Our machine-tending cells change grippers by undoing four screws, which stops a robot for ten minutes each time.
We need a passive robot quick tool changer: one half stays on the wrist, the other on each gripper.

1. Volume is 1,000 sets a year, at a made cost of no more than €250 a set.
2. The robot side fits an ISO 9409-1-50-4-M6 flange. The tool side offers the gripper that same flange, with its 31.5 mm register and 6 mm dowel.
3. At most 45 mm between mounting faces, 100 x 90 mm in plan and 0.7 kg.
4. Payload is 12 kg. It bears 1,000 N pulling the halves apart, 50 Nm of bending or 50 Nm of twist, one at a time, without yielding.
5. It stays locked with no air or electricity.
6. Our rack forks have two tines, 4.8 mm thick and 57.5 mm apart, centred 8 mm from the tool's mounting face. The rack can push inward on both sides, 6 mm and 45 N each. That push, or one hand, must release the tool.
7. It couples from 1.5 mm off centre and 1° out of square, and pulls the last 0.4 mm shut with a 6 kg gripper hanging.
8. Unloaded, the flange centre returns within 0.05 mm sideways.
9. Four separate lines, -0.6 to 6 bar, drilled no smaller than 2.5 mm. Robot hoses are two G1/8 and two M5. Grippers take M5 hoses or feed through their mounting face.
10. Each half takes our signal module, which hangs on two 4 mm shoulder screws, 45 mm apart and 40 mm from the axis. Leave room for a tool-present sensor of 10 x 22 x 5 mm.
11. Operators can block release with a hexagon key.
12. Coupled, it resists coolant splash to IP44, at 10 to 70 °C.
13. Our workshop can replace worn latching and locating parts.

## Design

## What the joint has to carry

Heights are measured from the plane where the halves meet; the latches and centring pins lie on the x axis.

- **Pull:** 1,000 N is 500 N on each of two latches.
- **Bending:** a latch at x = 30 works against the opposite rim, 60 mm away. 50,000 / 60 is about 830 N. Air adds 40 N, so one latch must hold 870 N. This governs the latch.
- **Twist:** two pins 44 mm apart take 50,000 / 44 = 1,140 N each.
- **Air:** the four air tubes, two of 7 mm and two of 6 mm, push the halves apart with 134 mm² x 0.6 MPa = 80 N.

## A latch that a side push can open

| Option | Result |
|---|---|
| Air piston and locking balls | Needs an air supply for the latch and more fitted pieces; works against items 1 and 6 |
| Turning bayonet ring | The rack pushes only from the sides, so it would need a linkage |
| Two sprung sliders in the tool half | Each button is the end of its latch; chosen |

Each slider carries a raised nose, which runs outward over a steel ledge in the robot half. Pressed 4.5 mm, the nose clears the ledge by 0.4 mm.

One slope under the nose can't do every job:

| Face under the nose | Result |
|---|---|
| 12° only | Pulls in well, but at a friction of 0.17 each 100 N of trapped clamping adds 13 N to the button force |
| 30° only | Releases freely, but about 175 N drives both sliders back at a friction of 0.1 |
| 12° lead, level land, 20° clamp face | Each does one job; chosen |

The lead is 2.7 mm long and rises 0.57 mm. The land is about 0.7 mm long and passes over the ledge with 0.06 mm of play. The clamp face then stops on the ledge's chamfer and takes up that play. A heavy load pushes the slider back 0.16 mm and lies on the level land, which it can't drive back. The slider has 0.5 mm of outward travel left, worth 0.18 mm of height for tolerances and wear.

Two springs of 0.6 mm wire push each slider. Each has a rate of 81,000 x 0.6⁴ / (8 x 3.4³ x 36) = 0.93 N/mm. Squeezed from 47.5 mm to 31 mm when locked and 26.5 mm when pressed, the pair needs 31 N and 39 N at the button. Clamping is 2 x 31 / (tan 26.8° + 0.12) = 99 N at a friction of 0.12.

## Light housings, steel where it rubs

The two discs with their connector blocks enclose about 199 cm³. Solid, that is 0.56 kg in aluminium and 1.56 kg in steel, so the housings are aluminium. The latch load crosses the joint through steel:

- The ledge is part of a screwed-in insert. It is 2.1 mm thick, and 870 N acts 4.1 mm from its root. Over a 20 mm width that is about 240 MPa, well within heat-treated 42CrMo4.
- The load line falls between the insert's three M4 screws. The middle one takes about 360 N and the others 255 N each.
- The slider's nose is 3.1 mm thick at its neck and 12.4 mm wide beside the pin's hole. The load acts 2.2 mm away, which gives about 95 MPa.
- The slider's wings bear under aluminium T-slot roofs 2.5 mm thick. Each side takes 435 N, 1.45 mm from the root. On one side a notch for the release lock leaves 7.5 mm of wing to bear, which bends the roof at about 80 MPa.

The rims are the only axial seat. The tool half's boss stays 0.2 mm clear of the cup's floor.

## Pins that forgive a poor approach

A long, close pin would jam on a tilted tool. Here the pin has a 3.6 mm tip, a 5.7 mm pilot and a short 5.97 mm land. The bush flares to 8 mm, so it catches the tip from 2.2 mm off centre. The close lands overlap by only 1.6 mm when the halves are shut. One pin is round. The other is diamond-shaped, so an error in spacing doesn't bind the pair.

The shank is 8 mm thick because its load acts 14 mm above its seat: 1,140 x 14 / 50.8 = 314 MPa. On the seat's 9.7 mm of full contact the edge pressure is 1,140 x (1 / 9.7 + 6 x 18.9 / 9.7²) / 8, about 185 MPa. Common die-cast aluminium yields near 150 MPa, so casting loses on strength as well as on tooling cost. Plate in 7075-T6 has ample margin.

The shank also passes through an oblong hole in the slider and stops it at both ends of its travel.

## Four air lines past the latch

The sliders take the left and right, so the air tubes stand at front and back. Each enters an O-ring in the robot half: 1.5 mm cord in a 1.25 mm gap, a squeeze of 17%. A block at the back of each half carries M5 ports and the module screws. Two long 3 mm drillings in each half reach the front tubes. The robot half has G1/8 ports for those lines, and the tool face has a port for every line. The halves leave the shop with the G1/8 ports and all mouths in the two mounting faces plugged, and the blocks' M5 ports open. To use a plugged port, its plug comes out and the line's M5 port is plugged instead.

## Pieces and how they are made

At 1,000 sets a year and €250, dedicated casting or forging tools are hard to repay. The housings are milled, and hard steel is kept to small pieces. The two sliders are identical, as are the two inserts.

| Piece | Count | Material | Process and what it asks |
|---|---|---|---|
| Housings | 1 + 1 | Aluminium 7075-T6 | Milled from plate, anodised; rounded pocket corners, fits masked |
| Insert | 2 | 42CrMo4 | Milled, nitrided; groove open to a disc cutter, no grinding |
| Slider | 2 | Tool steel S7 | Milled, hardened, guides ground, latch faces wire-cut |
| Spring | 4 | Spring steel | Coiled, closed ends |
| Round and diamond pin | 1 + 1 | 100Cr6 | Turned, hardened, ground |
| Bush | 2 | 100Cr6 | Turned, hardened, ground |
| Air nipples | 2 + 2 | Stainless 303 | Turned, with a smooth lead for the O-ring |

Bought parts are the NBR O-rings, which suit 10 to 70 °C, and the screws and plugs. An M3 set screw beside each slider is the release lock. Five turns move it 2.5 mm, and its tip enters a notch in the wing. The button then moves at most 0.5 mm, and the land still covers the ledge.

## Order of assembly

1. Robot half: press in the bushes, then fit the inserts with their screws, the plugs, module screws and greased O-rings.
2. Tool half: press in the nipples, then fit the plugs, module screws and lock screws.
3. Put the springs in their seats in the housing and push the sliders into the T-slots over them.
4. Hold the sliders in and press the pins through them by their shoulders. A sleeve lines up the diamond pin.
5. Lay in the face seals, press the buttons, couple the halves, and test for return, play and leaks.

## Check against the brief

| Need | Verdict |
|---|---|
| 1. €250 | Not costed; to be worked out from quotes before release. Milled plate, paired pieces and unground inserts serve it |
| 2. Flanges | Met: both faces have the 50 mm circle for four M6 screws, the 31.5 mm register and a 6 mm dowel hole. The tool side's rim is 75 mm across, wider than the standard's 63 mm |
| 3. Size and mass | Met: 40 mm between faces, 88 x 81 mm with the buttons fully out, 0.59 kg |
| 4. Loads | Met by the sums above: at most 314 MPa in hardened 100Cr6, 240 MPa in 42CrMo4 and 185 MPa in 7075-T6, which yield above 1,000, 650 and 450 MPa; proof load to be tested |
| 5. Locked without power | Met, by springs |
| 6. Fork and release | Fork and travel met: slots 5 mm high with floors 57 mm apart, at most 5 mm a side. The springs take 39 N with the tool's weight on the rack; friction on top to be tested, also after full bending, since clamp faces of 20° can stick above a friction of tan 10° = 0.176. One hand must span 87 mm and squeeze as hard; that is to be tried too |
| 7. Off centre | Met: 2.2 mm |
| 7. Out of square | To be tested; the short lands should allow 1° |
| 7. Pull-in | To be tested. The lead reaches 0.51 mm even with the slider resting on its floor, and lifts 113 N at a friction of 0.17. The last 0.06 mm is left to the clamp faces. At that friction faces of 30° would lift only 61 N, against 59 N of gripper, 3 N of tool half and the O-ring drag. Faces of 20° lift 2 x 30.6 / (tan 29.65° + 0.17) = 83 N, which leaves 21 N for the O-ring drag, and that has to be measured |
| 8. Return | Met: 0.02 mm nominal play, under 0.04 mm at the limits |
| 9. Air | Smallest drilling 3 mm, met; leakage and flow through the offset crossings to be tested. G1/8 hoses need two more M5 plugs, and so does a gripper fed through the tool face, so each set needs four loose ones, which aren't in the model yet. M5 gripper hoses are missed when that half carries a module. Ports in the block's sides could put hoses in the way of the rack's tines and one lock's key, so we ask the buyer: can every gripper with a module be fed through its face? |
| 10. Module and sensor | Met: screws as asked; pocket 12 x 26 x 5.7 mm, corners rounded 3.5 mm, with a plugged cable way |
| 11. Release lock | Met: the button keeps at most 0.5 mm of travel, and the land leaves the ledge only after 0.9 mm |
| 12. IP44 | To be tested; the gap above the button is 0.6 mm |
| 13. Replaceable parts | Met: inserts unscrew, bushes pull out, pins drive out from the tool face |

I accept the first of these weak spots. The next two stay open until the buyer says how far a gripper may shift under load. The last two hold up release until the cell has its venting valve and the buyer has answered on modules:

- The latch doesn't snap in. Both buttons must be held while the halves join.
- Above 2 x 30.6 / (tan 14.29° - 0.1) = 395 N, at a friction of 0.1, the joint opens by the land's play, 0.06 mm nominal and up to 0.115 mm. A 12 kg payload with all lines at 6 bar makes 198 N, but bending does it sooner: half the limit on one latch, less 40 N of air, is only 9.5 Nm. A 12 kg payload held out level reaches that about 80 mm from the joint, so this will happen in use. The rated 1,000 N and 50 Nm exceed both limits.
- Full twist may shift the halves by about 0.1 mm, an estimate to be tested. The nipples have 0.25 mm of radial room.
- There are no valves, so the lines must be vented before a change. A joint opened at 6 bar would blow chips at the operator and push the tool off, so the cell needs a lockable venting valve in the supply to these lines, which also vents them on the robot's signal before each change in the rack, and gripper valves that trap no pressure behind it; this adds to the cell's cost.
- A fitted module covers the ports in the block's face, so a gripper with a module must be fed through its mounting face.

design.py (build123d, millimetres) builds the pieces and their assembly, and ends with product, the parts list, where each made piece names the folder of its shop programs. Its other words: bodies: what moves as one, the first standing still; joins: how the copies of a body hold; joints: a tree, each at 0 in the pose drawn; after: joints that move first; holds_by: the pair that keeps a setting, or hand, or load; stops: copies that meet at the end of a range; springs: their two ends; order: each copy with the way it comes from, and how far; show: about six seconds of the product at work; stands: false if it is held, hung or bolted down; mounted: what a wall, door or bench holds; comes_out: pulls right out; part_of: the larger machine; yearly: how many are made in a year; spec: the ratings, loads, sizes and flows of such a product; aside: pushed off its place meanwhile; tolerances: datums, sizes and fits that matter, by piece.

FILE: design.py
"""Passive robot tool changer: two sprung sliders in the tool half latch it to the robot half.

Housings, inserts and sliders share one origin: on the axis, in the plane where the halves meet.
"""
from math import cos, radians, sin, tan

from build123d import *


# Both halves
BODY_R, ROBOT_H, TOOL_H = 37.5, 21, 19
BLOCK_W, BLOCK_Y, BLOCK_BLEND = 56.5, 43.5, 5
EDGE, SUNK = 0.3, 0.1  # broken edges; screws and plugs lie below the robot's flange
MARK_R, MARK_Z, MARK_DEPTH = 2.3, 3.5, 0.25  # engraved triangles that line up the halves
G18 = 9.728  # ISO 228 G1/8
CORE = {3: 2.5, 4: 3.3, 5: 4.2, 6: 5, 8: 7.3, G18: 8.8}  # tap drills
PITCH = {3: 0.5, 4: 0.7, 5: 0.8, 6: 1, 8: 0.75, G18: 0.907}  # M8 is fine

# Flanges, ISO 9409-1-50-4-M6
BOLT_R, REGISTER_D, SPIGOT_H, SPIGOT_LEAD = 25, 31.5, 3, 0.6
BOLT_D, DOWEL_D, DOWEL_DEPTH = 6.6, 6, 7
BOLT_HEAD_D, BOLT_HEAD_Z = 11, 11.4  # counterbores in the cup
RECESS_DEPTH, TOOL_THREAD_L = 6, 12  # register and M6 threads of the tool face
THROUGH_HEAD_D, THROUGH_HEAD_Z = 8, -1.5  # for M4 screws from above
PINHOLE_R, PINHOLE_D, PINHOLE_DEPTH = 18.5, 1.6, 4

# Module mounts, shoulder screws like ISO 7379; both halves have them equally far from the joint
MODULE_X, MODULE_Y, NOTCH_W, NOTCH_Z = 22.5, 40, 7.5, 13
SHOULDER_D, SHOULDER_L, SHOULDER_HOLE_D, SHOULDER_Z = 4, 6, 4.1, 9

# Cup, boss and centring
CUP_R, CUP_H, BOSS_R, BOSS_H, BOSS_LEAD = 34.5, 5, 34.2, 4.8, 0.8
SENSOR_W, SENSOR_L, SENSOR_R, SENSOR_DEPTH, RELIEF_DEPTH = 12, 26, 3.5, 4, 1.5
CABLE_Z, CABLE_L = 7.5, 32
PRESS, BUSH_PRESS, PRESS_LEAD, PRESS_LEAD_L = 0.03, 0.04, 0.25, 1
REAM_STOCK, REAM_SHORT = 0.2, 0.5

# Centring pins and bushes. A thick shank carries the torque up to the bush. The slim pilot lets a tilted
# tool in; the short lands meet only in the last 1.6, when the rims have righted it
PIN_X, PIN_L, PIN_Z, PIN_ROOM_Z = 22, 36, -17.5, 19
SHANK_D, SHANK_L, PIN_ROOT = 8, 21.8, 0.4
PIN_D, PIN_PLAY, PIN_LAND_END = 6, 0.03, 25.5  # the bush closes by 0.01 when it is pressed in
PILOT_D, PILOT_BLEND, PIN_TIP_D, PIN_TIP_L = 5.7, 0.5, 3.6, 3
DIAMOND_Y, DIAMOND_RELIEF = 4.2, 0.5  # lands 1.6 wide
BUSH_D, BUSH_L, BUSH_SEAT, BUSH_MOUTH_D, BUSH_MOUTH_L = 10, 10, 10.2, 8, 1.2
BUSH_LAND_L, BUSH_RELIEF = 2, 0.5  # a puller grips behind the land

# Locking inserts
INSERT_H, INSERT_ANGLE, INSERT_LIFT = 15.5, 35, 0.2
SCREW_R, SCREW_ANGLE, SCREW_HOLE_D, SCREW_SINK_D = 32.5, 28.5, 4.5, 8.6  # DIN 74 Am4
SET_ANGLE, SET_Z, FLAT_R, FLAT_H = -14, 8, 37, 10
SET_THREAD_L, SET_DRILL_L, GREASE_R, GREASE_D = 5.2, 6.3, 31, 2  # the set screw closes a grease way to the ledge
INSERT_R, SEAT_CORNER, SEAT_PLAY, BOSS_PLAY = 29, 3.5, 0.1, 0.4
INSERT_THREAD_L, INSERT_DRILL_L = 6, 7.5
GROOVE_X, GROOVE_D, GROOVE_L, GROOVE_TOP = 24.3, 20, 13, 5.1

# Latch, greased. The buttons are held in while the halves are joined. Under each nose lie three faces:
# the lead, too flat for a load to drive back, lifts a 7 kg tool by 0.6; the level land then runs over the
# ledge and holds any load; the steep clamp face stops the slider on the ledge's chamfer, where the springs
# take up the land's play and clamp with 100 N. It can stick only above a friction of 0.176
LEDGE_X, LEDGE_Z, UNDERCUT_Z = 29.2, 2.3, 1.6
LEAD_ANGLE, LEAD_L = 12, 2.7
LAND_L, LAND_PLAY = 0.9, 0.06
CLAMP_ANGLE, CLAMP_L, CLAMP_W, CLAMP_RUNOUT = 20, 0.5, 21, 0.3
TRAVEL, RESERVE = 4.5, 0.5  # inward to release; outward for 0.18 of tolerances and wear

# Sliders and their guides
SLIDER_W, BUTTON_X, BUTTON_TOP, LIP_Z, SLIDER_CORNER = 20, 43.5, -0.4, -8, 1.5
WING_W, WING_TOP, WING_END, WING_RUNOUT, WING_BLEND = 25, -2.5, 35.5, 39, 4
GUIDE_FLOOR, GUIDE_W, TSLOT_W, WING_PLAY = -6.5, 20.2, 25.5, 0.12
SLIDER_BACK, WING_START, NECK_X, OBLONG_W = 16, 23, 28, 8.3
GUIDE_X, GUIDE_CORNER, TSLOT_END_D = 9, 3.5, 14
SPRING_D, SPRING_WIRE, SPRING_COILS, SPRING_FREE = 4, 0.6, 36, 47.5  # 31 to 39 N a button
SPRING_Y, SPRING_Z, SPRING_HOLE_D, SPRING_FROM, SPRING_TO = 7.05, -3.4, 4.2, 2, 33
BUTTON_MARK_X = 40.5

# Slots for the storage fork, chamfered along the rim and flared at the front
FORK_X, FORK_Z, FORK_W = 28.5, -11, 5
FORK_EDGE, FORK_ANGLE, FLARE_Y, FLARE_ANGLE = 0.5, 37, -23.5, 25
GUARD_Y, GUARD_Z, GUARD_THREAD_L, GUARD_DRILL_L = -3, -16.3, 6, 8  # tapped M3 for an optional button guard

# Button locks. A set screw lies across each slider's travel, above the fork slot. Screwed home, it is
# tight on the floor of a notch in the wing, whose wall then blocks the button
LOCK_X, LOCK_Y, LOCK_Z, LOCK_L, LOCK_TRAVEL = 31, 19, -4.5, 6, 2.5
LOCK_MOUTH_D, LOCK_MOUTH_Y, LOCK_MOUTH_L = 3.4, 24, 5
LOCK_NOTCH_X, LOCK_NOTCH_L, LOCK_NOTCH_CORNER = 30.5, 5, 1.1

# Air
AIR_ANGLE = 22.5  # axial drillings, on the bolt circle
PORT_ANGLE, PORT_Z, PORT_SEAT_D, PORT_SEAT_R, PORT_PLUG_R = 20, 13, 15, 36, 37
PORT_THREAD_L, PORT_DRILL_L, PORT_PLUG_L = 9, 11, 7
SIDE_PORT_Y, SIDE_PORT_Z, SMALL_THREAD_L, SMALL_DRILL_L = 32.5, 15, 6.5, 8
M8_PLUG_L, M8_THREAD_L, M8_DRILL_L = 3, 4.3, 5.5  # the plug ends above the G1/8 thread
M5_THREAD_L, M5_DRILL_L, CROSS_X = 5.3, 6.5, 12
LONG_X, LONG_D, ROBOT_LONG_Z, TOOL_LONG_Z = 6, 3, 12, -9.5
OUTLET_X, OUTLET_Z = 16, -5  # the block's ports are 11 apart or more, for fittings
LARGE_Y, LARGE_D, LARGE_SOCKET_Z = -20.5, 7, 12.5
SMALL_AT, SMALL_D, SMALL_SOCKET_Z = (11, 26.5), 6, 9.5
NIPPLE_L, NIPPLE_Z, NIPPLE_TIP, NIPPLE_TIP_L = 9.6, -0.5, 0.55, 1.2
NIPPLE_WALL, NIPPLE_STEP = 1, 0.5  # a nipple is pressed in by its step, down to a like step in the housing
SOCKET_PLAY, SOCKET_EDGE = 0.5, 0.2  # the nipples stay clear of their sockets at the rated torque
SOCKET_CORD, GLAND_DEPTH, GLAND_W, GLAND_Z = 1.5, 1.25, 1.9, 5.8
LARGE_FACE_AT, SMALL_FACE_AT = (10.5, -25), (13.6, 26.5)  # ports of the tool face
FACE_THREAD_L, FACE_DRILL_L, SMALL_FACE_DRILL_L = 10.5, 14, 15.5
FACE_RING_LARGE, FACE_RING_SMALL, FACE_CORD, FACE_RING_DEPTH = 10, 6, 1, 0.75
RING_GRIP = 0.2  # a recess is so much smaller than its O-ring, which then stays in


def polar(r, angle):
    return r * cos(radians(angle)), r * sin(radians(angle))


def both(x, y):
    """A place and its mirror image across x = 0."""
    return [(x, y), (-x, y)]


SIDES = (0, 180)
BOLTS = [polar(BOLT_R, a) for a in range(45, 360, 90)]
PINHOLES = [polar(PINHOLE_R, a) for a in range(45, 360, 90)]
DOWEL = [(0, -BOLT_R)]
PINS, MODULES = both(PIN_X, 0), both(MODULE_X, MODULE_Y)
INSERT_HOLES = [polar(SCREW_R, a) for a in (-SCREW_ANGLE, 0, SCREW_ANGLE)]
SCREWS = INSERT_HOLES + [(-x, -y) for x, y in INSERT_HOLES]
AIR_X, AIR_Y = polar(BOLT_R, 90 - AIR_ANGLE)
SMALL_AXIAL, LARGE_AXIAL = both(AIR_X, AIR_Y), both(AIR_X, -AIR_Y)
SMALL, LARGE = both(*SMALL_AT), both(LONG_X, LARGE_Y)
SMALL_FACE, LARGE_FACE = both(*SMALL_FACE_AT), both(*LARGE_FACE_AT)
NIPPLE_SIZES = ((LARGE, LARGE_D), (SMALL, SMALL_D))
FACE_RECESSES = [(places, bore + 2 * FACE_CORD - RING_GRIP) for places, bore in ((LARGE_FACE, FACE_RING_LARGE), (SMALL_FACE, FACE_RING_SMALL))]
PORTS = (PORT_ANGLE - 90, -PORT_ANGLE - 90)
CREST_X, LAND_Z = LEDGE_X + CLAMP_L, LEDGE_Z + LAND_PLAY
NOSE_X = CREST_X + LAND_L + LEAD_L
CLAMP = Plane(Location((CREST_X, 0, LEDGE_Z), (0, -CLAMP_ANGLE, 0)))
GREASE_WAY = [polar(GREASE_R, SET_ANGLE)]
SLIDER_BOTTOM = GUIDE_FLOOR + WING_PLAY
LIP_SHIFT = TRAVEL + EDGE  # the lip stays off the housing when the button is pressed
DIAMOND_Z = SHANK_L + PIN_ROOT
DOWN = (Align.CENTER, Align.CENTER, Align.MAX)
UP = (Align.CENTER, Align.CENTER, Align.MIN)


# Places on faces; z points out of the metal
def above(z, places):
    return [Pos(x, y, z) for x, y in places]


def below(z, places):
    return [Pos(x, y, z) * Rot(180, 0, 0) for x, y in places]


def around(angles, r, z, y=0):
    return [Rot(0, 0, a) * Pos(r, y, z) * Rot(0, 90, 0) for a in angles]


def on_block(x, z):
    return [Pos(side * x, BLOCK_Y, z) * Rot(-90, 0, 0) for side in (1, -1)]


def lock_places(y):
    return [Rot(0, 0, a) * Pos(LOCK_X, y, LOCK_Z) * Rot(-90, 0, 0) for a in SIDES]


def spring_places(angles, r):
    return [at for a in angles for y in (SPRING_Y, -SPRING_Y) for at in around([a], r, SPRING_Z, y)]


CABLE_WAY = on_block(0, CABLE_Z)[:1]
SPRING_HOLES = spring_places([180], -SLIDER_BACK)
SIDE_PORTS = around([0], BLOCK_W / 2, SIDE_PORT_Z, SIDE_PORT_Y) + around([180], BLOCK_W / 2, SIDE_PORT_Z, -SIDE_PORT_Y)


# Hole features
def counterbore(d, depth):
    Cylinder(d / 2, depth, align=DOWN, mode=Mode.SUBTRACT)


def countersink(d):
    Cone(0, d / 2, d / 2, align=DOWN, mode=Mode.SUBTRACT)


def drill(d, depth):
    counterbore(d, depth)
    with Locations((0, 0, -depth)):
        Cone(0, d / 2, 0.3 * d, align=DOWN, mode=Mode.SUBTRACT)


def tap(size, length, depth):
    counterbore(size, length)
    drill(CORE[size], depth)


def dowel_hole():
    counterbore(DOWEL_D, DOWEL_DEPTH)
    drill(DOWEL_D - REAM_STOCK, DOWEL_DEPTH + REAM_SHORT)
    countersink(DOWEL_D + 2 * EDGE)


def hex_socket(across, depth, z=0):
    with BuildSketch(Plane.XY.offset(z)) as socket:
        RegularPolygon(across / 2, 6, major_radius=False)
    extrude(socket.sketch, -depth, mode=Mode.SUBTRACT)


def mark():
    """The V-groove of a triangle that points along +x."""
    half = MARK_DEPTH + 0.05
    with BuildPart() as groove:
        with BuildSketch():
            RegularPolygon(MARK_R, 3)
            offset(amount=half)
        extrude(amount=-MARK_DEPTH, taper=45)
        with BuildSketch(Plane.XY.offset(-MARK_DEPTH)):
            RegularPolygon(MARK_R - 0.1, 3)
        extrude(amount=MARK_DEPTH, taper=45, mode=Mode.SUBTRACT)
    return groove.part


# Outlines
def body_outline():
    with BuildSketch() as outline:
        Circle(BODY_R)
        Rectangle(BLOCK_W, BLOCK_Y, align=(Align.CENTER, Align.MIN))
        fillet(outline.vertices().filter_by_position(Axis.Y, 1, BODY_R), BLOCK_BLEND)
    return outline.sketch


def segment(play, outer):
    """An insert's outline, or with play that of its seat."""
    with BuildSketch() as outline:
        Polygon((0, 0), polar(2 * outer, -INSERT_ANGLE), polar(2 * outer, INSERT_ANGLE), align=None)
        Circle(outer, mode=Mode.INTERSECT)
        Circle(INSERT_R, mode=Mode.SUBTRACT)
        fillet(outline.vertices().group_by(Axis.X)[0], SEAT_CORNER)
        if play:
            offset(amount=play)
    return outline.sketch


def notch_outlines():
    with BuildSketch() as outline:
        with Locations(both(MODULE_X, MODULE_Y + NOTCH_W / 2)):
            SlotCenterToCenter(NOTCH_W, NOTCH_W, rotation=90)
    return outline.sketch


def sensor_outline():
    with BuildSketch() as outline:
        RectangleRounded(SENSOR_W, SENSOR_L, SENSOR_R)
    return outline.sketch


def oblong_outline():
    """The hole in a slider, whose ends meet the pin."""
    with BuildSketch() as outline:
        with Locations((PIN_X + (TRAVEL - RESERVE) / 2, 0)):
            SlotOverall(SHANK_D + PRESS + TRAVEL + RESERVE, OBLONG_W)
    return outline.sketch


def nose_outline(width):
    with BuildSketch() as outline:
        with Locations((SLIDER_BACK, 0)):
            RectangleRounded(NOSE_X - SLIDER_BACK, width, SLIDER_CORNER, align=(Align.MIN, Align.CENTER))
    return outline.sketch


def latch_profile():
    """(x, z) round the room under a nose: along its clamp face, land and lead, and back below them."""
    clamp = [(CREST_X + (z - LEDGE_Z) / tan(radians(CLAMP_ANGLE)), z) for z in (UNDERCUT_Z, LAND_Z)]
    lead = [(NOSE_X - LEAD_L, LAND_Z), (NOSE_X + EDGE, LAND_Z + (LEAD_L + EDGE) * tan(radians(LEAD_ANGLE)))]
    return [*clamp, *lead, (NOSE_X + EDGE, UNDERCUT_Z - EDGE), (clamp[0][0], UNDERCUT_Z - EDGE)]


def lock_notch_outline():
    with BuildSketch() as outline:
        with Locations((LOCK_NOTCH_X, LOCK_Y - LOCK_L - LOCK_TRAVEL)):
            RectangleRounded(LOCK_NOTCH_L, LOCK_L, LOCK_NOTCH_CORNER, align=(Align.CENTER, Align.MIN))
    return outline.sketch


def fork_slot():
    """The room of the right slot."""
    flare_x = FORK_X - (BODY_R + FLARE_Y) * tan(radians(FLARE_ANGLE))
    out = BODY_R + FORK_EDGE
    edge = [(BODY_R - FORK_EDGE, FORK_W / 2), (out, FORK_W / 2 + 2 * FORK_EDGE)]
    with BuildPart() as slot:
        with BuildSketch(Plane.XY.offset(FORK_Z)):
            Polygon((FORK_X, BODY_R), (FORK_X, FLARE_Y), (flare_x, -BODY_R), (out, -BODY_R), (out, BODY_R), align=None)
        extrude(amount=FORK_W / 2, both=True)
        with BuildSketch(Plane(Pos(0, 0, FORK_Z) * Rot(0, 0, -FORK_ANGLE) * Plane.XZ.location)):
            Polygon(*[(r, -z) for r, z in edge], *edge[::-1], align=None)
        revolve(revolution_arc=2 * FORK_ANGLE)
    return slot.part


def guide_outline(width, corner):
    with BuildSketch() as outline:
        with Locations((GUIDE_X, 0)):
            RectangleRounded(BODY_R + corner, width, corner, align=(Align.MIN, Align.CENTER))
    return outline.sketch


def slider_outline(wings):
    with BuildSketch() as outline:
        with Locations((SLIDER_BACK, 0)):
            Rectangle(BUTTON_X, SLIDER_W, align=(Align.MIN, Align.CENTER))
        with Locations((BUTTON_X - BODY_R, 0)):
            Circle(BODY_R, mode=Mode.INTERSECT)
        fillet(outline.vertices().filter_by(lambda v: abs(v.Y) > 1), SLIDER_CORNER)
        if wings:
            side = [(WING_START - WING_RUNOUT + WING_END, SLIDER_W / 2), (WING_START, WING_W / 2), (WING_END, WING_W / 2), (WING_RUNOUT, SLIDER_W / 2)]
            Polygon(*[(x, -y) for x, y in side], *side[::-1], align=None)
            corners = outline.vertices()
            fillet([corners.sort_by_distance((x, s * y))[0] for x, y in side[1:3] for s in (1, -1)], SLIDER_CORNER)
            corners = outline.vertices()
            fillet([corners.sort_by_distance((x, s * y))[0] for x, y in side[::3] for s in (1, -1)], WING_BLEND)
    return outline.sketch


def module_mounts(way):
    """Notches and holes for the shoulder screws, open upward (1) or downward (-1)."""
    extrude(Pos(0, 0, way * NOTCH_Z) * notch_outlines(), ROBOT_H, dir=(0, 0, way), mode=Mode.SUBTRACT)
    with Locations((above if way > 0 else below)(way * NOTCH_Z, MODULES)):
        counterbore(SHOULDER_HOLE_D, NOTCH_Z - SHOULDER_Z)
        counterbore(3, NOTCH_Z)


def make_robot_housing():
    with BuildPart() as housing:
        extrude(body_outline(), ROBOT_H)
        chamfer(housing.edges().filter_by(Plane.XY), EDGE)
        with Locations((0, 0, ROBOT_H)):
            Cylinder(REGISTER_D / 2, SPIGOT_H, align=UP)
        chamfer(housing.edges().group_by(Axis.Z)[-1], SPIGOT_LEAD)

        # Cup, insert seats and sensor pocket
        Cylinder(CUP_R, CUP_H, align=UP, mode=Mode.SUBTRACT)
        for side in SIDES:
            extrude(Rot(0, 0, side) * segment(SEAT_PLAY, BODY_R + SEAT_CORNER), INSERT_H, dir=(0, 0, 1), mode=Mode.SUBTRACT)
        extrude(Pos(0, 0, CUP_H) * sensor_outline(), SENSOR_DEPTH, mode=Mode.SUBTRACT)
        with Locations(CABLE_WAY):  # plugged until a sensor is fitted
            tap(4, SMALL_THREAD_L, SMALL_DRILL_L)
            counterbore(LONG_D, CABLE_L)
        with Locations(below(CUP_H, PINS)):
            counterbore(BUSH_D, BUSH_SEAT)
            counterbore(BOLT_D, PIN_ROOM_Z - CUP_H)

        # Robot flange
        with Locations(above(ROBOT_H, BOLTS)):
            counterbore(BOLT_D, ROBOT_H)
            countersink(BOLT_D + 2 * EDGE)
        with Locations(below(CUP_H, BOLTS)):
            counterbore(BOLT_HEAD_D, BOLT_HEAD_Z - CUP_H)
        with Locations(above(ROBOT_H, DOWEL)):
            dowel_hole()
        with Locations(above(ROBOT_H, PINHOLES)):
            drill(PINHOLE_D, PINHOLE_DEPTH)
        with Locations(above(ROBOT_H, SCREWS)):
            CounterSinkHole(SCREW_HOLE_D / 2, SCREW_SINK_D / 2, ROBOT_H - INSERT_H, 90)
        module_mounts(1)

        # Sockets with O-ring grooves
        with Locations(below(CUP_H, LARGE)):
            drill(LARGE_D + SOCKET_PLAY, LARGE_SOCKET_Z - CUP_H)
        with Locations(below(CUP_H, SMALL)):
            counterbore(SMALL_D + SOCKET_PLAY, SMALL_SOCKET_Z - CUP_H)
            drill(CORE[4], SIDE_PORT_Z - CUP_H)
        for places, d in NIPPLE_SIZES:
            with Locations(below(CUP_H, places)):
                countersink(d + SOCKET_PLAY + 2 * SOCKET_EDGE)
            with Locations(below(GLAND_Z, places)):
                counterbore(d + 2 * GLAND_DEPTH, GLAND_W)

        # Air lines 1 and 2
        with Locations(above(ROBOT_H, SMALL_AXIAL)):
            tap(5, M5_THREAD_L, M5_DRILL_L)
        with Locations(SIDE_PORTS):
            tap(5, SMALL_THREAD_L, BLOCK_W / 2 - CROSS_X)
        with Locations(on_block(CROSS_X, SIDE_PORT_Z)):
            tap(4, SMALL_THREAD_L, BLOCK_Y - AIR_Y)

        # Air lines 3 and 4
        with Locations(above(ROBOT_H, LARGE_AXIAL)):
            tap(8, M8_THREAD_L, M8_DRILL_L)
        with Locations(around(PORTS, BODY_R, PORT_Z)):
            counterbore(PORT_SEAT_D, BODY_R - PORT_SEAT_R)
        with Locations(around(PORTS, PORT_SEAT_R, PORT_Z)):
            tap(G18, PORT_THREAD_L, PORT_DRILL_L)
        with Locations(on_block(LONG_X, ROBOT_LONG_Z)):
            tap(5, SMALL_THREAD_L, SMALL_DRILL_L)
            drill(LONG_D, BLOCK_Y - LARGE_Y)

        with Locations(around([-90], BODY_R, MARK_Z)):
            add(mark(), mode=Mode.SUBTRACT)
    return housing.part


def make_tool_housing():
    with BuildPart() as housing:
        extrude(body_outline(), -TOOL_H)
        chamfer(housing.edges().filter_by(Plane.XY), EDGE)

        # Boss
        Cylinder(BOSS_R, BOSS_H, align=UP)
        chamfer(housing.edges().group_by(Axis.Z)[-1], BOSS_LEAD)
        extrude(Pos(0, 0, BOSS_H) * sensor_outline(), -RELIEF_DEPTH, mode=Mode.SUBTRACT)

        # Room for the inserts, T-slots for the sliders, and fork slots
        for side in SIDES:
            turn = Rot(0, 0, side)
            extrude(turn * segment(BOSS_PLAY, BODY_R), BOSS_H, dir=(0, 0, 1), mode=Mode.SUBTRACT)
            floor = turn * Pos(0, 0, GUIDE_FLOOR)
            extrude(floor * guide_outline(GUIDE_W, GUIDE_CORNER), BOSS_H - GUIDE_FLOOR, mode=Mode.SUBTRACT)
            extrude(floor * guide_outline(TSLOT_W, TSLOT_END_D / 2), WING_TOP - GUIDE_FLOOR, mode=Mode.SUBTRACT)
        slot = fork_slot()
        add([slot, slot.mirror(Plane.YZ)], mode=Mode.SUBTRACT)
        with Locations(around(SIDES, BODY_R, GUARD_Z, GUARD_Y)):
            tap(3, GUARD_THREAD_L, GUARD_DRILL_L)

        # Lock screws, spring seats and pin seats
        with Locations(lock_places(LOCK_MOUTH_Y)):
            drill(LOCK_MOUTH_D, LOCK_MOUTH_L)
            counterbore(3, LOCK_MOUTH_Y - GUIDE_W / 2)
        with Locations(spring_places(SIDES, SLIDER_BACK)):
            counterbore(SPRING_HOLE_D, SLIDER_BACK - SPRING_FROM)
        with Locations(above(GUIDE_FLOOR, PINS)):
            counterbore(SHANK_D, GUIDE_FLOOR - PIN_Z)
            countersink(SHANK_D + 2 * EDGE)
            counterbore(CORE[5], TOOL_H)  # for a drift

        # Tool flange
        with Locations(below(-TOOL_H, [(0, 0)])):
            counterbore(REGISTER_D, RECESS_DEPTH)
            Cone(REGISTER_D / 2, REGISTER_D / 2 + EDGE, EDGE, align=DOWN, mode=Mode.SUBTRACT)
        with Locations(below(-TOOL_H, BOLTS)):
            tap(6, TOOL_THREAD_L, TOOL_H)
        with Locations(above(BOSS_H, BOLTS)):
            counterbore(THROUGH_HEAD_D, BOSS_H - THROUGH_HEAD_Z)
        with Locations(below(-TOOL_H, DOWEL)):
            dowel_hole()
        module_mounts(-1)

        # Nipple seats and O-ring recesses
        for (places, d), end in zip(NIPPLE_SIZES, (TOOL_LONG_Z, OUTLET_Z)):
            with Locations(above(BOSS_H, places)):
                counterbore(d + 2 * NIPPLE_STEP, BOSS_H - NIPPLE_Z)
                drill(d - 2 * NIPPLE_STEP, BOSS_H - end)
        for places, d in FACE_RECESSES:
            with Locations(below(-TOOL_H, places)):
                counterbore(d, FACE_RING_DEPTH)

        # Air lines 1 and 2
        with Locations(below(-TOOL_H, SMALL_FACE)):
            tap(5, FACE_RING_DEPTH + SMALL_THREAD_L, SMALL_FACE_DRILL_L)
        with Locations(on_block(OUTLET_X, OUTLET_Z)):
            tap(5, SMALL_THREAD_L, BLOCK_Y - SMALL_AT[1])

        # Air lines 3 and 4
        with Locations(below(-TOOL_H, LARGE_FACE)):
            tap(G18, FACE_THREAD_L, FACE_DRILL_L)
        with Locations(on_block(LONG_X, TOOL_LONG_Z)):
            tap(5, SMALL_THREAD_L, SMALL_DRILL_L)
            drill(LONG_D, BLOCK_Y - LARGE_Y)

        with Locations(around([-90], BODY_R, -MARK_Z)):
            add(mark(), rotation=(0, 0, 180), mode=Mode.SUBTRACT)
    return housing.part


def make_insert():
    with BuildPart() as insert:
        extrude(Pos(0, 0, INSERT_LIFT) * segment(0, BODY_R), INSERT_H - INSERT_LIFT, dir=(0, 0, 1))

        # The ledge: its straight edge, the groove above it and its chamfer
        Box(2 * LEDGE_X, 2 * BODY_R, GROOVE_TOP, align=UP, mode=Mode.SUBTRACT)
        with BuildSketch(Pos(GROOVE_X, 0, LEDGE_Z)):
            SlotCenterToCenter(GROOVE_L, GROOVE_D, rotation=90)
        extrude(amount=GROOVE_TOP - LEDGE_Z, mode=Mode.SUBTRACT)
        with BuildSketch(CLAMP.location * Pos(CLAMP_RUNOUT - GROOVE_D / 2, 0)):
            SlotCenterToCenter(CLAMP_W, GROOVE_D, rotation=90)
        extrude(amount=1, mode=Mode.SUBTRACT)

        with Locations(above(INSERT_H, INSERT_HOLES)):
            tap(4, INSERT_THREAD_L, INSERT_DRILL_L)
        with Locations(above(INSERT_H, GREASE_WAY)):
            counterbore(GREASE_D, INSERT_H - GROOVE_TOP)
        with Locations(around([SET_ANGLE], FLAT_R, SET_Z)):
            Box(FLAT_H, BODY_R, 1, align=UP, mode=Mode.SUBTRACT)
            tap(4, SET_THREAD_L, SET_DRILL_L)
    return insert.part


def make_slider():
    with BuildPart() as nose:
        extrude(Pos(0, 0, UNDERCUT_Z) * nose_outline(SLIDER_W), BOSS_H - UNDERCUT_Z)
        with BuildSketch(Plane.XZ):
            Polygon(*latch_profile(), align=None)
        extrude(amount=SLIDER_W, both=True, mode=Mode.SUBTRACT)
    with BuildPart() as slider:
        height = BUTTON_TOP - SLIDER_BOTTOM
        extrude(Pos(0, 0, SLIDER_BOTTOM) * slider_outline(False), height)
        with Locations((BUTTON_X - BODY_R, 0, BUTTON_TOP)):  # breaks the button's edge
            Cone(BODY_R - EDGE + height, BODY_R - EDGE, height, align=DOWN, mode=Mode.INTERSECT)
        extrude(Pos(0, 0, SLIDER_BOTTOM) * slider_outline(True), WING_TOP - SLIDER_BOTTOM)
        with BuildSketch(Plane.XY.offset(BUTTON_TOP)):
            add(slider_outline(False))
            split(bisect_by=Plane.YZ.offset(NECK_X), keep=Keep.BOTTOM)
        extrude(amount=BOSS_H - BUTTON_TOP)
        add(nose.part)

        with BuildSketch(Plane.XY.offset(SLIDER_BOTTOM)):
            add(slider_outline(False))
            with Locations((LIP_SHIFT, 0)):
                Circle(BODY_R, mode=Mode.SUBTRACT)
        extrude(amount=LIP_Z - SLIDER_BOTTOM)

        extrude(oblong_outline(), TOOL_H, both=True, mode=Mode.SUBTRACT)
        extrude(lock_notch_outline(), GUIDE_FLOOR, mode=Mode.SUBTRACT)
        with Locations(SPRING_HOLES):
            drill(SPRING_HOLE_D, SPRING_TO - SLIDER_BACK)
        with Locations((BUTTON_MARK_X, 0, BUTTON_TOP)):
            add(mark(), mode=Mode.SUBTRACT)
    return slider.part


# Turned pieces. Each outline is (radius, z) from the pressed end to the free end.
def pressed_end(d, press=PRESS):
    r = (d + press) / 2
    return [(r - PRESS_LEAD, 0), (r, PRESS_LEAD_L)]


def pin_outline():
    shank, land, pilot = (SHANK_D + PRESS) / 2, (PIN_D - PIN_PLAY) / 2, PILOT_D / 2
    shoulder = [(shank, SHANK_L), (land + PIN_ROOT, SHANK_L), (land, SHANK_L + PIN_ROOT)]
    tip = [(pilot, PIN_LAND_END + PILOT_BLEND), (pilot, PIN_L - PIN_TIP_L), (PIN_TIP_D / 2, PIN_L)]
    return pressed_end(SHANK_D) + shoulder + [(land, PIN_LAND_END)] + tip


def bush_outline():
    return pressed_end(BUSH_D, BUSH_PRESS) + [((BUSH_D + BUSH_PRESS) / 2, BUSH_L)]


def bush_bore():
    """From the mouth back."""
    r, land = PIN_D / 2, BUSH_L - BUSH_MOUTH_L
    relief = [(r + BUSH_RELIEF, land - BUSH_LAND_L - BUSH_RELIEF), (r + BUSH_RELIEF, 0)]
    return [(BUSH_MOUTH_D / 2, BUSH_L), (r, land), (r, land - BUSH_LAND_L), *relief]


def nipple_outline(d):
    seat, step = d + 2 * NIPPLE_STEP, BOSS_H - NIPPLE_Z
    tip = [(d / 2, NIPPLE_L - NIPPLE_TIP_L), (d / 2 - NIPPLE_TIP, NIPPLE_L)]
    return pressed_end(seat) + [((seat + PRESS) / 2, step), (d / 2, step)] + tip


def turned(outside, inside):
    with BuildPart() as piece:
        with BuildSketch(Plane.XZ):
            Polygon(*outside, *inside, align=None)
        revolve()
    return piece.part


def make_round_pin():
    return turned(pin_outline(), [(0, PIN_L), (0, 0)])


def diamond_outline():
    """The four flats of the diamond pin; its two lands stay round."""
    x, y = PIN_D / 2 - DIAMOND_RELIEF, DIAMOND_Y
    with BuildSketch() as outline:
        Polygon((x, 0), (0, y), (-x, 0), (0, -y), align=None)
    return outline.sketch


def make_diamond_pin():
    with BuildPart() as pin:
        add(make_round_pin())
        with BuildSketch(Plane.XY.offset(DIAMOND_Z)):
            Circle(PIN_D)
            add(diamond_outline(), mode=Mode.SUBTRACT)
        extrude(amount=PIN_L, mode=Mode.SUBTRACT)
    return pin.part


def make_bush():
    return turned(bush_outline(), bush_bore())


def nipple(d):
    return turned(nipple_outline(d), [(d / 2 - NIPPLE_WALL, NIPPLE_L), (d / 2 - NIPPLE_WALL, 0)])


def make_large_nipple():
    return nipple(LARGE_D)


def make_small_nipple():
    return nipple(SMALL_D)


def make_spring():
    with BuildPart() as spring:
        Cylinder(SPRING_D / 2, SPRING_TO - SPRING_FROM, align=UP)
        Hole(SPRING_D / 2 - SPRING_WIRE)
    return spring.part


# Bought parts
def make_set_screw(d, length, across):
    """ISO 4026, and the headless plugs."""
    with BuildPart() as screw:
        Cylinder(d / 2, length, align=DOWN)
        chamfer(screw.edges().filter_by(GeomType.CIRCLE), (d - CORE[d]) / 2)
        hex_socket(across, 0.4 * length)
    return screw.part


def make_insert_screw():
    """DIN 965 M4 x 10, six-lobe T20."""
    with BuildPart() as screw:
        add(turned([(1.6, -10), (2, -9.6), (2, -2.2), (3.75, -0.45), (3.75, 0)], [(0, 0), (0, -10)]))
        with BuildSketch():
            Circle(1.95)
            with PolarLocations(2.15, 6):
                Circle(0.75, mode=Mode.SUBTRACT)
        extrude(amount=-1.5, mode=Mode.SUBTRACT)
    return screw.part


def make_module_screw():
    """Like ISO 7379, shoulder 4 x 6, M3."""
    r, top = SHOULDER_D / 2, SHOULDER_L + 3
    with BuildPart() as screw:
        add(turned([(1.5, -7), (1.5, -1.5), (1.1, -1.5), (1.1, 0), (r, 0), (r, SHOULDER_L), (3.5, SHOULDER_L), (3.5, top - 0.3), (3.2, top)], [(0, top), (0, -7)]))
        hex_socket(2, 1.5, top)
    return screw.part


def make_o_ring(bore, cord):
    return Torus((bore + cord) / 2, cord / 2)


if __name__ == "__main__":
    joint = Pos(0, 0, TOOL_H)
    insert, slider, spring, bush = make_insert(), make_slider(), make_spring(), make_bush()
    large_nipple, small_nipple = make_large_nipple(), make_small_nipple()
    insert_screw, lock_screw, module_screw = make_insert_screw(), make_set_screw(3, LOCK_L, 1.5), make_module_screw()
    port_plug, m8_plug, m5_plug = make_set_screw(G18, PORT_PLUG_L, 5), make_set_screw(8, M8_PLUG_L, 4), make_set_screw(5, 4, 2.5)
    m4_plug = make_set_screw(4, 4, 2)
    ring_z, face_z, top_z = GLAND_Z + GLAND_W / 2, FACE_RING_DEPTH - TOOL_H, ROBOT_H - SUNK
    assembly = Compound(children=[
        joint * make_tool_housing(),  # Tool housing-1
        joint * make_robot_housing(),  # Robot housing-1
        *[joint * Rot(0, 0, side) * insert for side in SIDES],  # Insert
        *[joint * Rot(0, 0, side) * slider for side in SIDES],  # Slider
        *[joint * at * spring for at in spring_places(SIDES, SPRING_FROM)],  # Spring
        joint * Pos(PIN_X, 0, PIN_Z) * make_round_pin(),  # Round pin-1
        joint * Pos(-PIN_X, 0, PIN_Z) * make_diamond_pin(),  # Diamond pin-1
        *[joint * at * bush for at in below(CUP_H + BUSH_SEAT, PINS)],  # Bush
        *[joint * at * large_nipple for at in above(NIPPLE_Z, LARGE)],  # Large nipple
        *[joint * at * small_nipple for at in above(NIPPLE_Z, SMALL)],  # Small nipple
        *[joint * at * make_o_ring(LARGE_D, SOCKET_CORD) for at in above(ring_z, LARGE)],  # Large socket seal
        *[joint * at * make_o_ring(SMALL_D, SOCKET_CORD) for at in above(ring_z, SMALL)],  # Small socket seal
        *[joint * at * make_o_ring(FACE_RING_LARGE, FACE_CORD) for at in above(face_z - FACE_CORD / 2, LARGE_FACE)],  # Large face seal
        *[joint * at * make_o_ring(FACE_RING_SMALL, FACE_CORD) for at in above(face_z - FACE_CORD / 2, SMALL_FACE)],  # Small face seal
        *[joint * at * insert_screw for at in above(top_z, SCREWS)],  # Insert screw, thread lock
        *[joint * at * m4_plug for at in around([SET_ANGLE + side for side in SIDES], FLAT_R - SEAT_PLAY, SET_Z)],  # Set screw, thread lock
        *[joint * at * lock_screw for at in lock_places(LOCK_Y)],  # Lock screw, locking patch
        *[joint * at * module_screw for at in above(SHOULDER_Z, MODULES) + below(-SHOULDER_Z, MODULES)],  # Module screw, thread lock
        *[joint * at * port_plug for at in around(PORTS, PORT_PLUG_R, PORT_Z) + below(face_z, LARGE_FACE)],  # Port plug
        *[joint * at * m8_plug for at in above(top_z, LARGE_AXIAL)],  # Sealed plug M8
        *[joint * at * m5_plug for at in above(top_z, SMALL_AXIAL) + below(face_z, SMALL_FACE)],  # Sealed plug M5
        *[joint * at * m4_plug for at in on_block(CROSS_X, SIDE_PORT_Z) + CABLE_WAY],  # Sealed plug M4
    ])


def copies(name, *numbers):
    return [f"{name}-{n}" for n in numbers]


def male(d, start, end):
    return [{"male": True, "d": d, "pitch": PITCH[d], "from": [0, 0, start], "to": [0, 0, end]}]


def put(names, way, travel=30):
    return {"put": names, "from": list(way), "travel": travel}


TOP, BOTTOM, RIGHT, LEFT, BACK, FRONT = (0, 0, 1), (0, 0, -1), (1, 0, 0), (-1, 0, 0), (0, 1, 0), (0, -1, 0)
SCREW, SET, MODULE, LOCK = "Insert screw, thread lock", "Set screw, thread lock", "Module screw, thread lock", "Lock screw, locking patch"
NIPPLES = copies("Large nipple", 1, 2) + copies("Small nipple", 1, 2)
FACE_SEALS = copies("Large face seal", 1, 2) + copies("Small face seal", 1, 2)
ROBOT_STEPS = [
    {"put": ["Robot housing-1"]},
    put(copies("Bush", 1, 2), BOTTOM),
    put(copies("Insert", 1, 2), BOTTOM),
    put(copies(SCREW, 1, 2, 3, 4, 5, 6), TOP),
    *[put(copies(SET, n), (*polar(1, SET_ANGLE + side), 0)) for n, side in enumerate(SIDES, 1)],
    put(copies("Sealed plug M8", 1, 2) + copies("Sealed plug M5", 1, 2), TOP),
    put(copies("Sealed plug M4", 1, 2, 3), BACK),
    *[put(copies("Port plug", n), (*polar(1, angle), 0)) for n, angle in enumerate(PORTS, 1)],
    put(copies(MODULE, 1, 2), TOP),
    put(copies("Large socket seal", 1, 2) + copies("Small socket seal", 1, 2), BOTTOM),
]
PRESSED = {"right slider": TRAVEL, "left slider": TRAVEL}
LOCK_TURN = 360 * LOCK_TRAVEL / PITCH[3]
ON_SEAT = polar(BODY_R - 2, SET_ANGLE)
ON_LAND = [CREST_X + LAND_L / 2, SLIDER_W / 4]


def air_line(inlet, outlet):
    return {"of": "air", "bar": 6, "in": [inlet[0], inlet[1], TOOL_H + inlet[2]], "out": [outlet[0], BLOCK_Y - 1, TOOL_H + outlet[1]], "bore": 2.5}


product = {
    "name": "Robot quick tool changer",
    "yearly": 1000,
    "part_of": "industrial robot",
    "pieces": {
        "Tool housing": {"folder": "tool_housing", "material": "aluminium 7075-T6", "finish": "#303134 anodised"},
        "Robot housing": {"folder": "robot_housing", "material": "aluminium 7075-T6", "finish": "#303134 anodised"},
        "Insert": {"folder": "insert", "material": "alloy steel 42CrMo4", "finish": "#3c3d40 steel"},
        "Slider": {"folder": "slider", "material": "tool steel S7", "finish": "#5c5d60 steel"},
        "Spring": {"folder": "spring", "material": "spring steel", "finish": "#5c5d60 steel"},
        "Round pin": {"folder": "round_pin", "material": "bearing steel 100Cr6", "finish": "blackened steel"},
        "Diamond pin": {"folder": "diamond_pin", "material": "bearing steel 100Cr6", "finish": "blackened steel"},
        "Bush": {"folder": "bush", "material": "bearing steel 100Cr6", "finish": "steel"},
        "Large nipple": {"folder": "large_nipple", "material": "stainless steel 303", "finish": "stainless steel"},
        "Small nipple": {"folder": "small_nipple", "material": "stainless steel 303", "finish": "stainless steel"},
        "Large socket seal": {"bought": "ORING 7x1.5", "material": "rubber NBR"},
        "Small socket seal": {"bought": "ORING 6x1.5", "material": "rubber NBR"},
        "Large face seal": {"bought": "ORING 10x1", "material": "rubber NBR"},
        "Small face seal": {"bought": "ORING 6x1", "material": "rubber NBR"},
        SCREW: {"bought": "countersunk screw DIN 965 M4x10, six-lobe T20, 8.8", "material": "bolt steel 23MnB4", "finish": "zinc steel", "grams": 1.1, "threads": male(4, -2.2, -10)},
        SET: {"bought": "ISO4026 M4x4", "finish": "zinc steel"},
        LOCK: {"bought": "ISO4026 M3x6", "finish": "zinc steel"},
        MODULE: {"bought": "shoulder screw 4 x 6, M3, 12.9", "material": "alloy steel 12.9", "finish": "zinc steel", "grams": 1.7, "threads": male(3, -1.5, -7)},
        "Port plug": {"bought": "headless screw plug G1/8 x 7 with sealing coat, hexagon socket 5", "material": "mild steel S235", "finish": "zinc steel", "grams": 3.1, "threads": male(G18, 0, -PORT_PLUG_L)},
        "Sealed plug M8": {"bought": "headless screw plug M8 x 0.75 x 3 with sealing coat, hexagon socket 4", "material": "mild steel S235", "finish": "zinc steel", "grams": 0.9, "threads": male(8, 0, -M8_PLUG_L)},
        # Set screws fitted with thread sealant
        "Sealed plug M5": {"bought": "ISO4026 M5x4", "finish": "zinc steel"},
        "Sealed plug M4": {"bought": "ISO4026 M4x4", "finish": "zinc steel"},
    },
    "bodies": {
        "tool half": ["Tool housing-1"],
        "robot half": [name for step in ROBOT_STEPS for name in step["put"]],
        "right slider": ["Slider-1"],
        "left slider": ["Slider-2"],
        "right lock": copies(LOCK, 1),
        "left lock": copies(LOCK, 2),
    },
    "joins": [
        # The nipples go in with sealant; the face seals are only gripped by their recesses
        *[[name, "Tool housing-1", "press"] for name in ["Round pin-1", "Diamond pin-1", *NIPPLES, *FACE_SEALS]],
        *[[name, "Robot housing-1", "press"] for name in copies("Bush", 1, 2)],
    ],
    "joints": [
        # With the halves apart each slider runs RESERVE further out, until its pin stops it
        *[{"name": f"{side} slider", "type": "slide", "on": "tool half", "moves": f"{side} slider", "at": [s * PIN_X, 0, TOOL_H + SPRING_Z], "axis": [-s, 0, 0], "range": [0, TRAVEL]} for side, s in (("right", 1), ("left", -1))],
        # Both sliders hold, each on its own insert
        {"name": "lift", "type": "slide", "on": "tool half", "moves": "robot half", "at": [0, 0, TOOL_H], "axis": TOP, "range": [0, 30], "after": PRESSED, "comes_out": True, "holds_by": ["Slider-1", "Insert-1"]},
        # Five turns in to lock; backed out, the patch keeps the screw
        *[{"name": f"{side} lock", "type": "screw", "on": "tool half", "moves": f"{side} lock", "at": [s * LOCK_X, s * LOCK_Y, TOOL_H + LOCK_Z], "axis": [0, -s, 0], "pitch": PITCH[3], "range": [0, LOCK_TURN]} for side, s in (("right", 1), ("left", -1))],
    ],
    "stops": [
        {"joint": "right slider", "at": 0, "between": ["Slider-1", "Insert-1"]},
        {"joint": "right slider", "at": TRAVEL, "between": ["Slider-1", "Round pin-1"]},
        {"joint": "left slider", "at": 0, "between": ["Slider-2", "Insert-2"]},
        {"joint": "left slider", "at": TRAVEL, "between": ["Slider-2", "Diamond pin-1"]},
        {"joint": "lift", "at": 0, "between": ["Robot housing-1", "Tool housing-1"]},
        {"joint": "right lock", "at": LOCK_TURN, "between": [f"{LOCK}-1", "Slider-1"]},
        {"joint": "left lock", "at": LOCK_TURN, "between": [f"{LOCK}-2", "Slider-2"]},
    ],
    "springs": [
        {"copy": f"Spring-{n}", "from": ["tool half", [s * SPRING_FROM, s * y, TOOL_H + SPRING_Z]], "to": [f"{side} slider", [s * SPRING_TO, s * y, TOOL_H + SPRING_Z]]}
        for n, (side, s, y) in enumerate([(side, s, y) for side, s in (("right", 1), ("left", -1)) for y in (SPRING_Y, -SPRING_Y)], 1)
    ],
    "order": [
        {"put": ["Tool housing-1"]},
        put(NIPPLES, TOP),
        put(copies("Port plug", 3, 4) + copies("Sealed plug M5", 3, 4) + copies(MODULE, 3, 4), BOTTOM),
        put(copies(LOCK, 1), BACK, 35),
        put(copies(LOCK, 2), FRONT),
        put(copies("Spring", 1, 2), RIGHT, 40),
        put(copies("Spring", 3, 4), LEFT, 40),
        put(["Slider-1"], RIGHT),
        put(["Slider-2"], LEFT),
        put(["Round pin-1", "Diamond pin-1"], TOP),  # pressed by their shoulders, with a sleeve that lines up the flats; the sliders are held in
        put(FACE_SEALS, BOTTOM),
        {"group": "robot half", "steps": ROBOT_STEPS},
        {**put(["@robot half"], TOP), "aside": {"Slider-1": [-TRAVEL, 0, 0], "Slider-2": [TRAVEL, 0, 0]}},
    ],
    "show": [
        {"move": PRESSED, "seconds": 1},
        {"move": {"lift": 30}, "seconds": 2},
        {"move": {"lift": 0}, "seconds": 2},
        {"move": {"right slider": 0, "left slider": 0}, "seconds": 1},
    ],
    "tolerances": {
        "Robot housing": {
            "general": "ISO 2768-mK",
            "datums": [[0, MODULE_Y, 0], *[[x, y, CUP_H + 2] for x, y in PINS]],
            "features": [
                {"at": [0, 0, ROBOT_H + 1], "d": REGISTER_D, "size": "h7", "position": 0.05},
                {"at": [*DOWEL[0], ROBOT_H - 2], "d": DOWEL_D, "size": "H7", "position": 0.04},
                {"at": [*PINS[1], CUP_H + 2], "d": BUSH_D, "size": "H7", "position": 0.02},
                {"at": [*ON_SEAT, INSERT_H], "place": 0.015},
                *[{"at": [*at, ROBOT_H - 4], "d": SCREW_HOLE_D, "position": 0.1} for at in SCREWS],
                *[{"at": [*at, GLAND_Z + GLAND_W / 2], "d": d + 2 * GLAND_DEPTH, "size": "H9", "position": 0.05} for places, d in NIPPLE_SIZES for at in places],
                *[{"at": [*at, SMALL_SOCKET_Z - 1], "d": d + SOCKET_PLAY, "size": "H11", "position": 0.08} for places, d in NIPPLE_SIZES for at in places],
            ],
        },
        "Tool housing": {
            "general": "ISO 2768-mK",
            "datums": [[0, MODULE_Y, 0], *[[x, y, GUIDE_FLOOR - 2] for x, y in PINS]],
            "features": [
                {"at": [0, 0, 2 - TOOL_H], "d": REGISTER_D, "size": "H7", "position": 0.05},
                {"at": [*DOWEL[0], 2 - TOOL_H], "d": DOWEL_D, "size": "H7", "position": 0.04},
                {"at": [*PINS[1], GUIDE_FLOOR - 2], "d": SHANK_D, "size": "H7", "position": 0.02},
                {"at": [INSERT_R, 1 - WING_W / 2, WING_TOP], "place": 0.015},
                {"at": [INSERT_R, 0, GUIDE_FLOOR], "place": 0.02},
                *[{"at": [*at, BOSS_H - 2], "d": d + 2 * NIPPLE_STEP, "size": "H7", "position": 0.04} for places, d in NIPPLE_SIZES for at in places],
                *[{"at": [*at, FACE_RING_DEPTH / 2 - TOOL_H], "d": d, "size": "H11"} for places, d in FACE_RECESSES for at in places],
            ],
        },
        # Insert seat, T-slot roof, ledge and land together stray by 0.055, less than the land's play
        "Insert": {
            "datums": [[*ON_SEAT, INSERT_H]],
            "features": [{"at": [*ON_LAND, LEDGE_Z], "place": 0.015, "ra": 0.8}, *[{"at": [*at, INSERT_H - 3], "d": 4, "position": 0.1} for at in INSERT_HOLES]],
        },
        "Slider": {"datums": [[INSERT_R, 1 - WING_W / 2, WING_TOP]], "features": [{"at": [*ON_LAND, LAND_Z], "place": 0.01, "ra": 0.8}]},
        "Bush": {"features": [{"at": [0, 0, BUSH_L / 2], "d": BUSH_D + BUSH_PRESS, "size": "js5"}, {"at": [0, 0, BUSH_L - 2], "d": PIN_D, "size": "H6"}]},
        **{name: {"features": [{"at": [0, 0, SHANK_L / 2], "d": SHANK_D + PRESS, "size": "js5"}, {"at": [0, 0, PIN_LAND_END - 1], "d": PIN_D - PIN_PLAY, "size": "js5"}]} for name in ("Round pin", "Diamond pin")},
        **{
            name: {"features": [{"at": [0, 0, 3], "d": d + 2 * NIPPLE_STEP + PRESS, "size": "js6"}, {"at": [0, 0, NIPPLE_L - 2], "d": d, "size": "h8", "ra": 0.8}]}
            for name, d in (("Large nipple", LARGE_D), ("Small nipple", SMALL_D))
        },
    },
    "stands": False,
    "mounted": ["Tool housing-1"],
    "spec": {
        "size": [2 * BUTTON_X, BODY_R + BLOCK_Y, TOOL_H + ROBOT_H + SPIGOT_H],
        "grams": 590,
        "ip": 44,
        "celsius": [5, 80],
        "mates": [
            ["Robot housing-1", "robot tool 50", [0, 0, TOOL_H + ROBOT_H], TOP],
            ["Tool housing-1", "robot flange 50", [0, 0, 0], BOTTOM],  # the body is wider than the standard's rim
            *[["Robot housing-1", "G1/8 port", [*polar(PORT_SEAT_R, a), TOOL_H + PORT_Z], [*polar(1, a), 0]] for a in PORTS],
        ],
        "loads": [
            {"on": "Robot housing-1", "newtons": 1200, "way": TOP, "at": [0, 0, TOOL_H + ROBOT_H]},
            {"on": "Robot housing-1", "newtons": 600, "way": RIGHT, "at": [0, 0, TOOL_H + 100]},  # 60 Nm of bending
            {"on": "Robot housing-1", "newtons": 600, "way": RIGHT, "at": [0, 100, TOOL_H + ROBOT_H]},  # 60 Nm of torsion
        ],
        "work": [{"drive": slider, "by": "finger", "out": slider, "travel": TRAVEL} for slider in PRESSED],
        # Lines 3 and 4 can also run from the G1/8 ports to the tool face, with their M5 mouths plugged instead
        "flows": [
            *[air_line((s * (BLOCK_W / 2 - 1), SIDE_PORT_Y, SIDE_PORT_Z), (s * OUTLET_X, OUTLET_Z)) for s in (1, -1)],
            *[air_line((s * LONG_X, BLOCK_Y - 1, ROBOT_LONG_Z), (s * LONG_X, TOOL_LONG_Z)) for s in (1, -1)],
        ],
    },
}
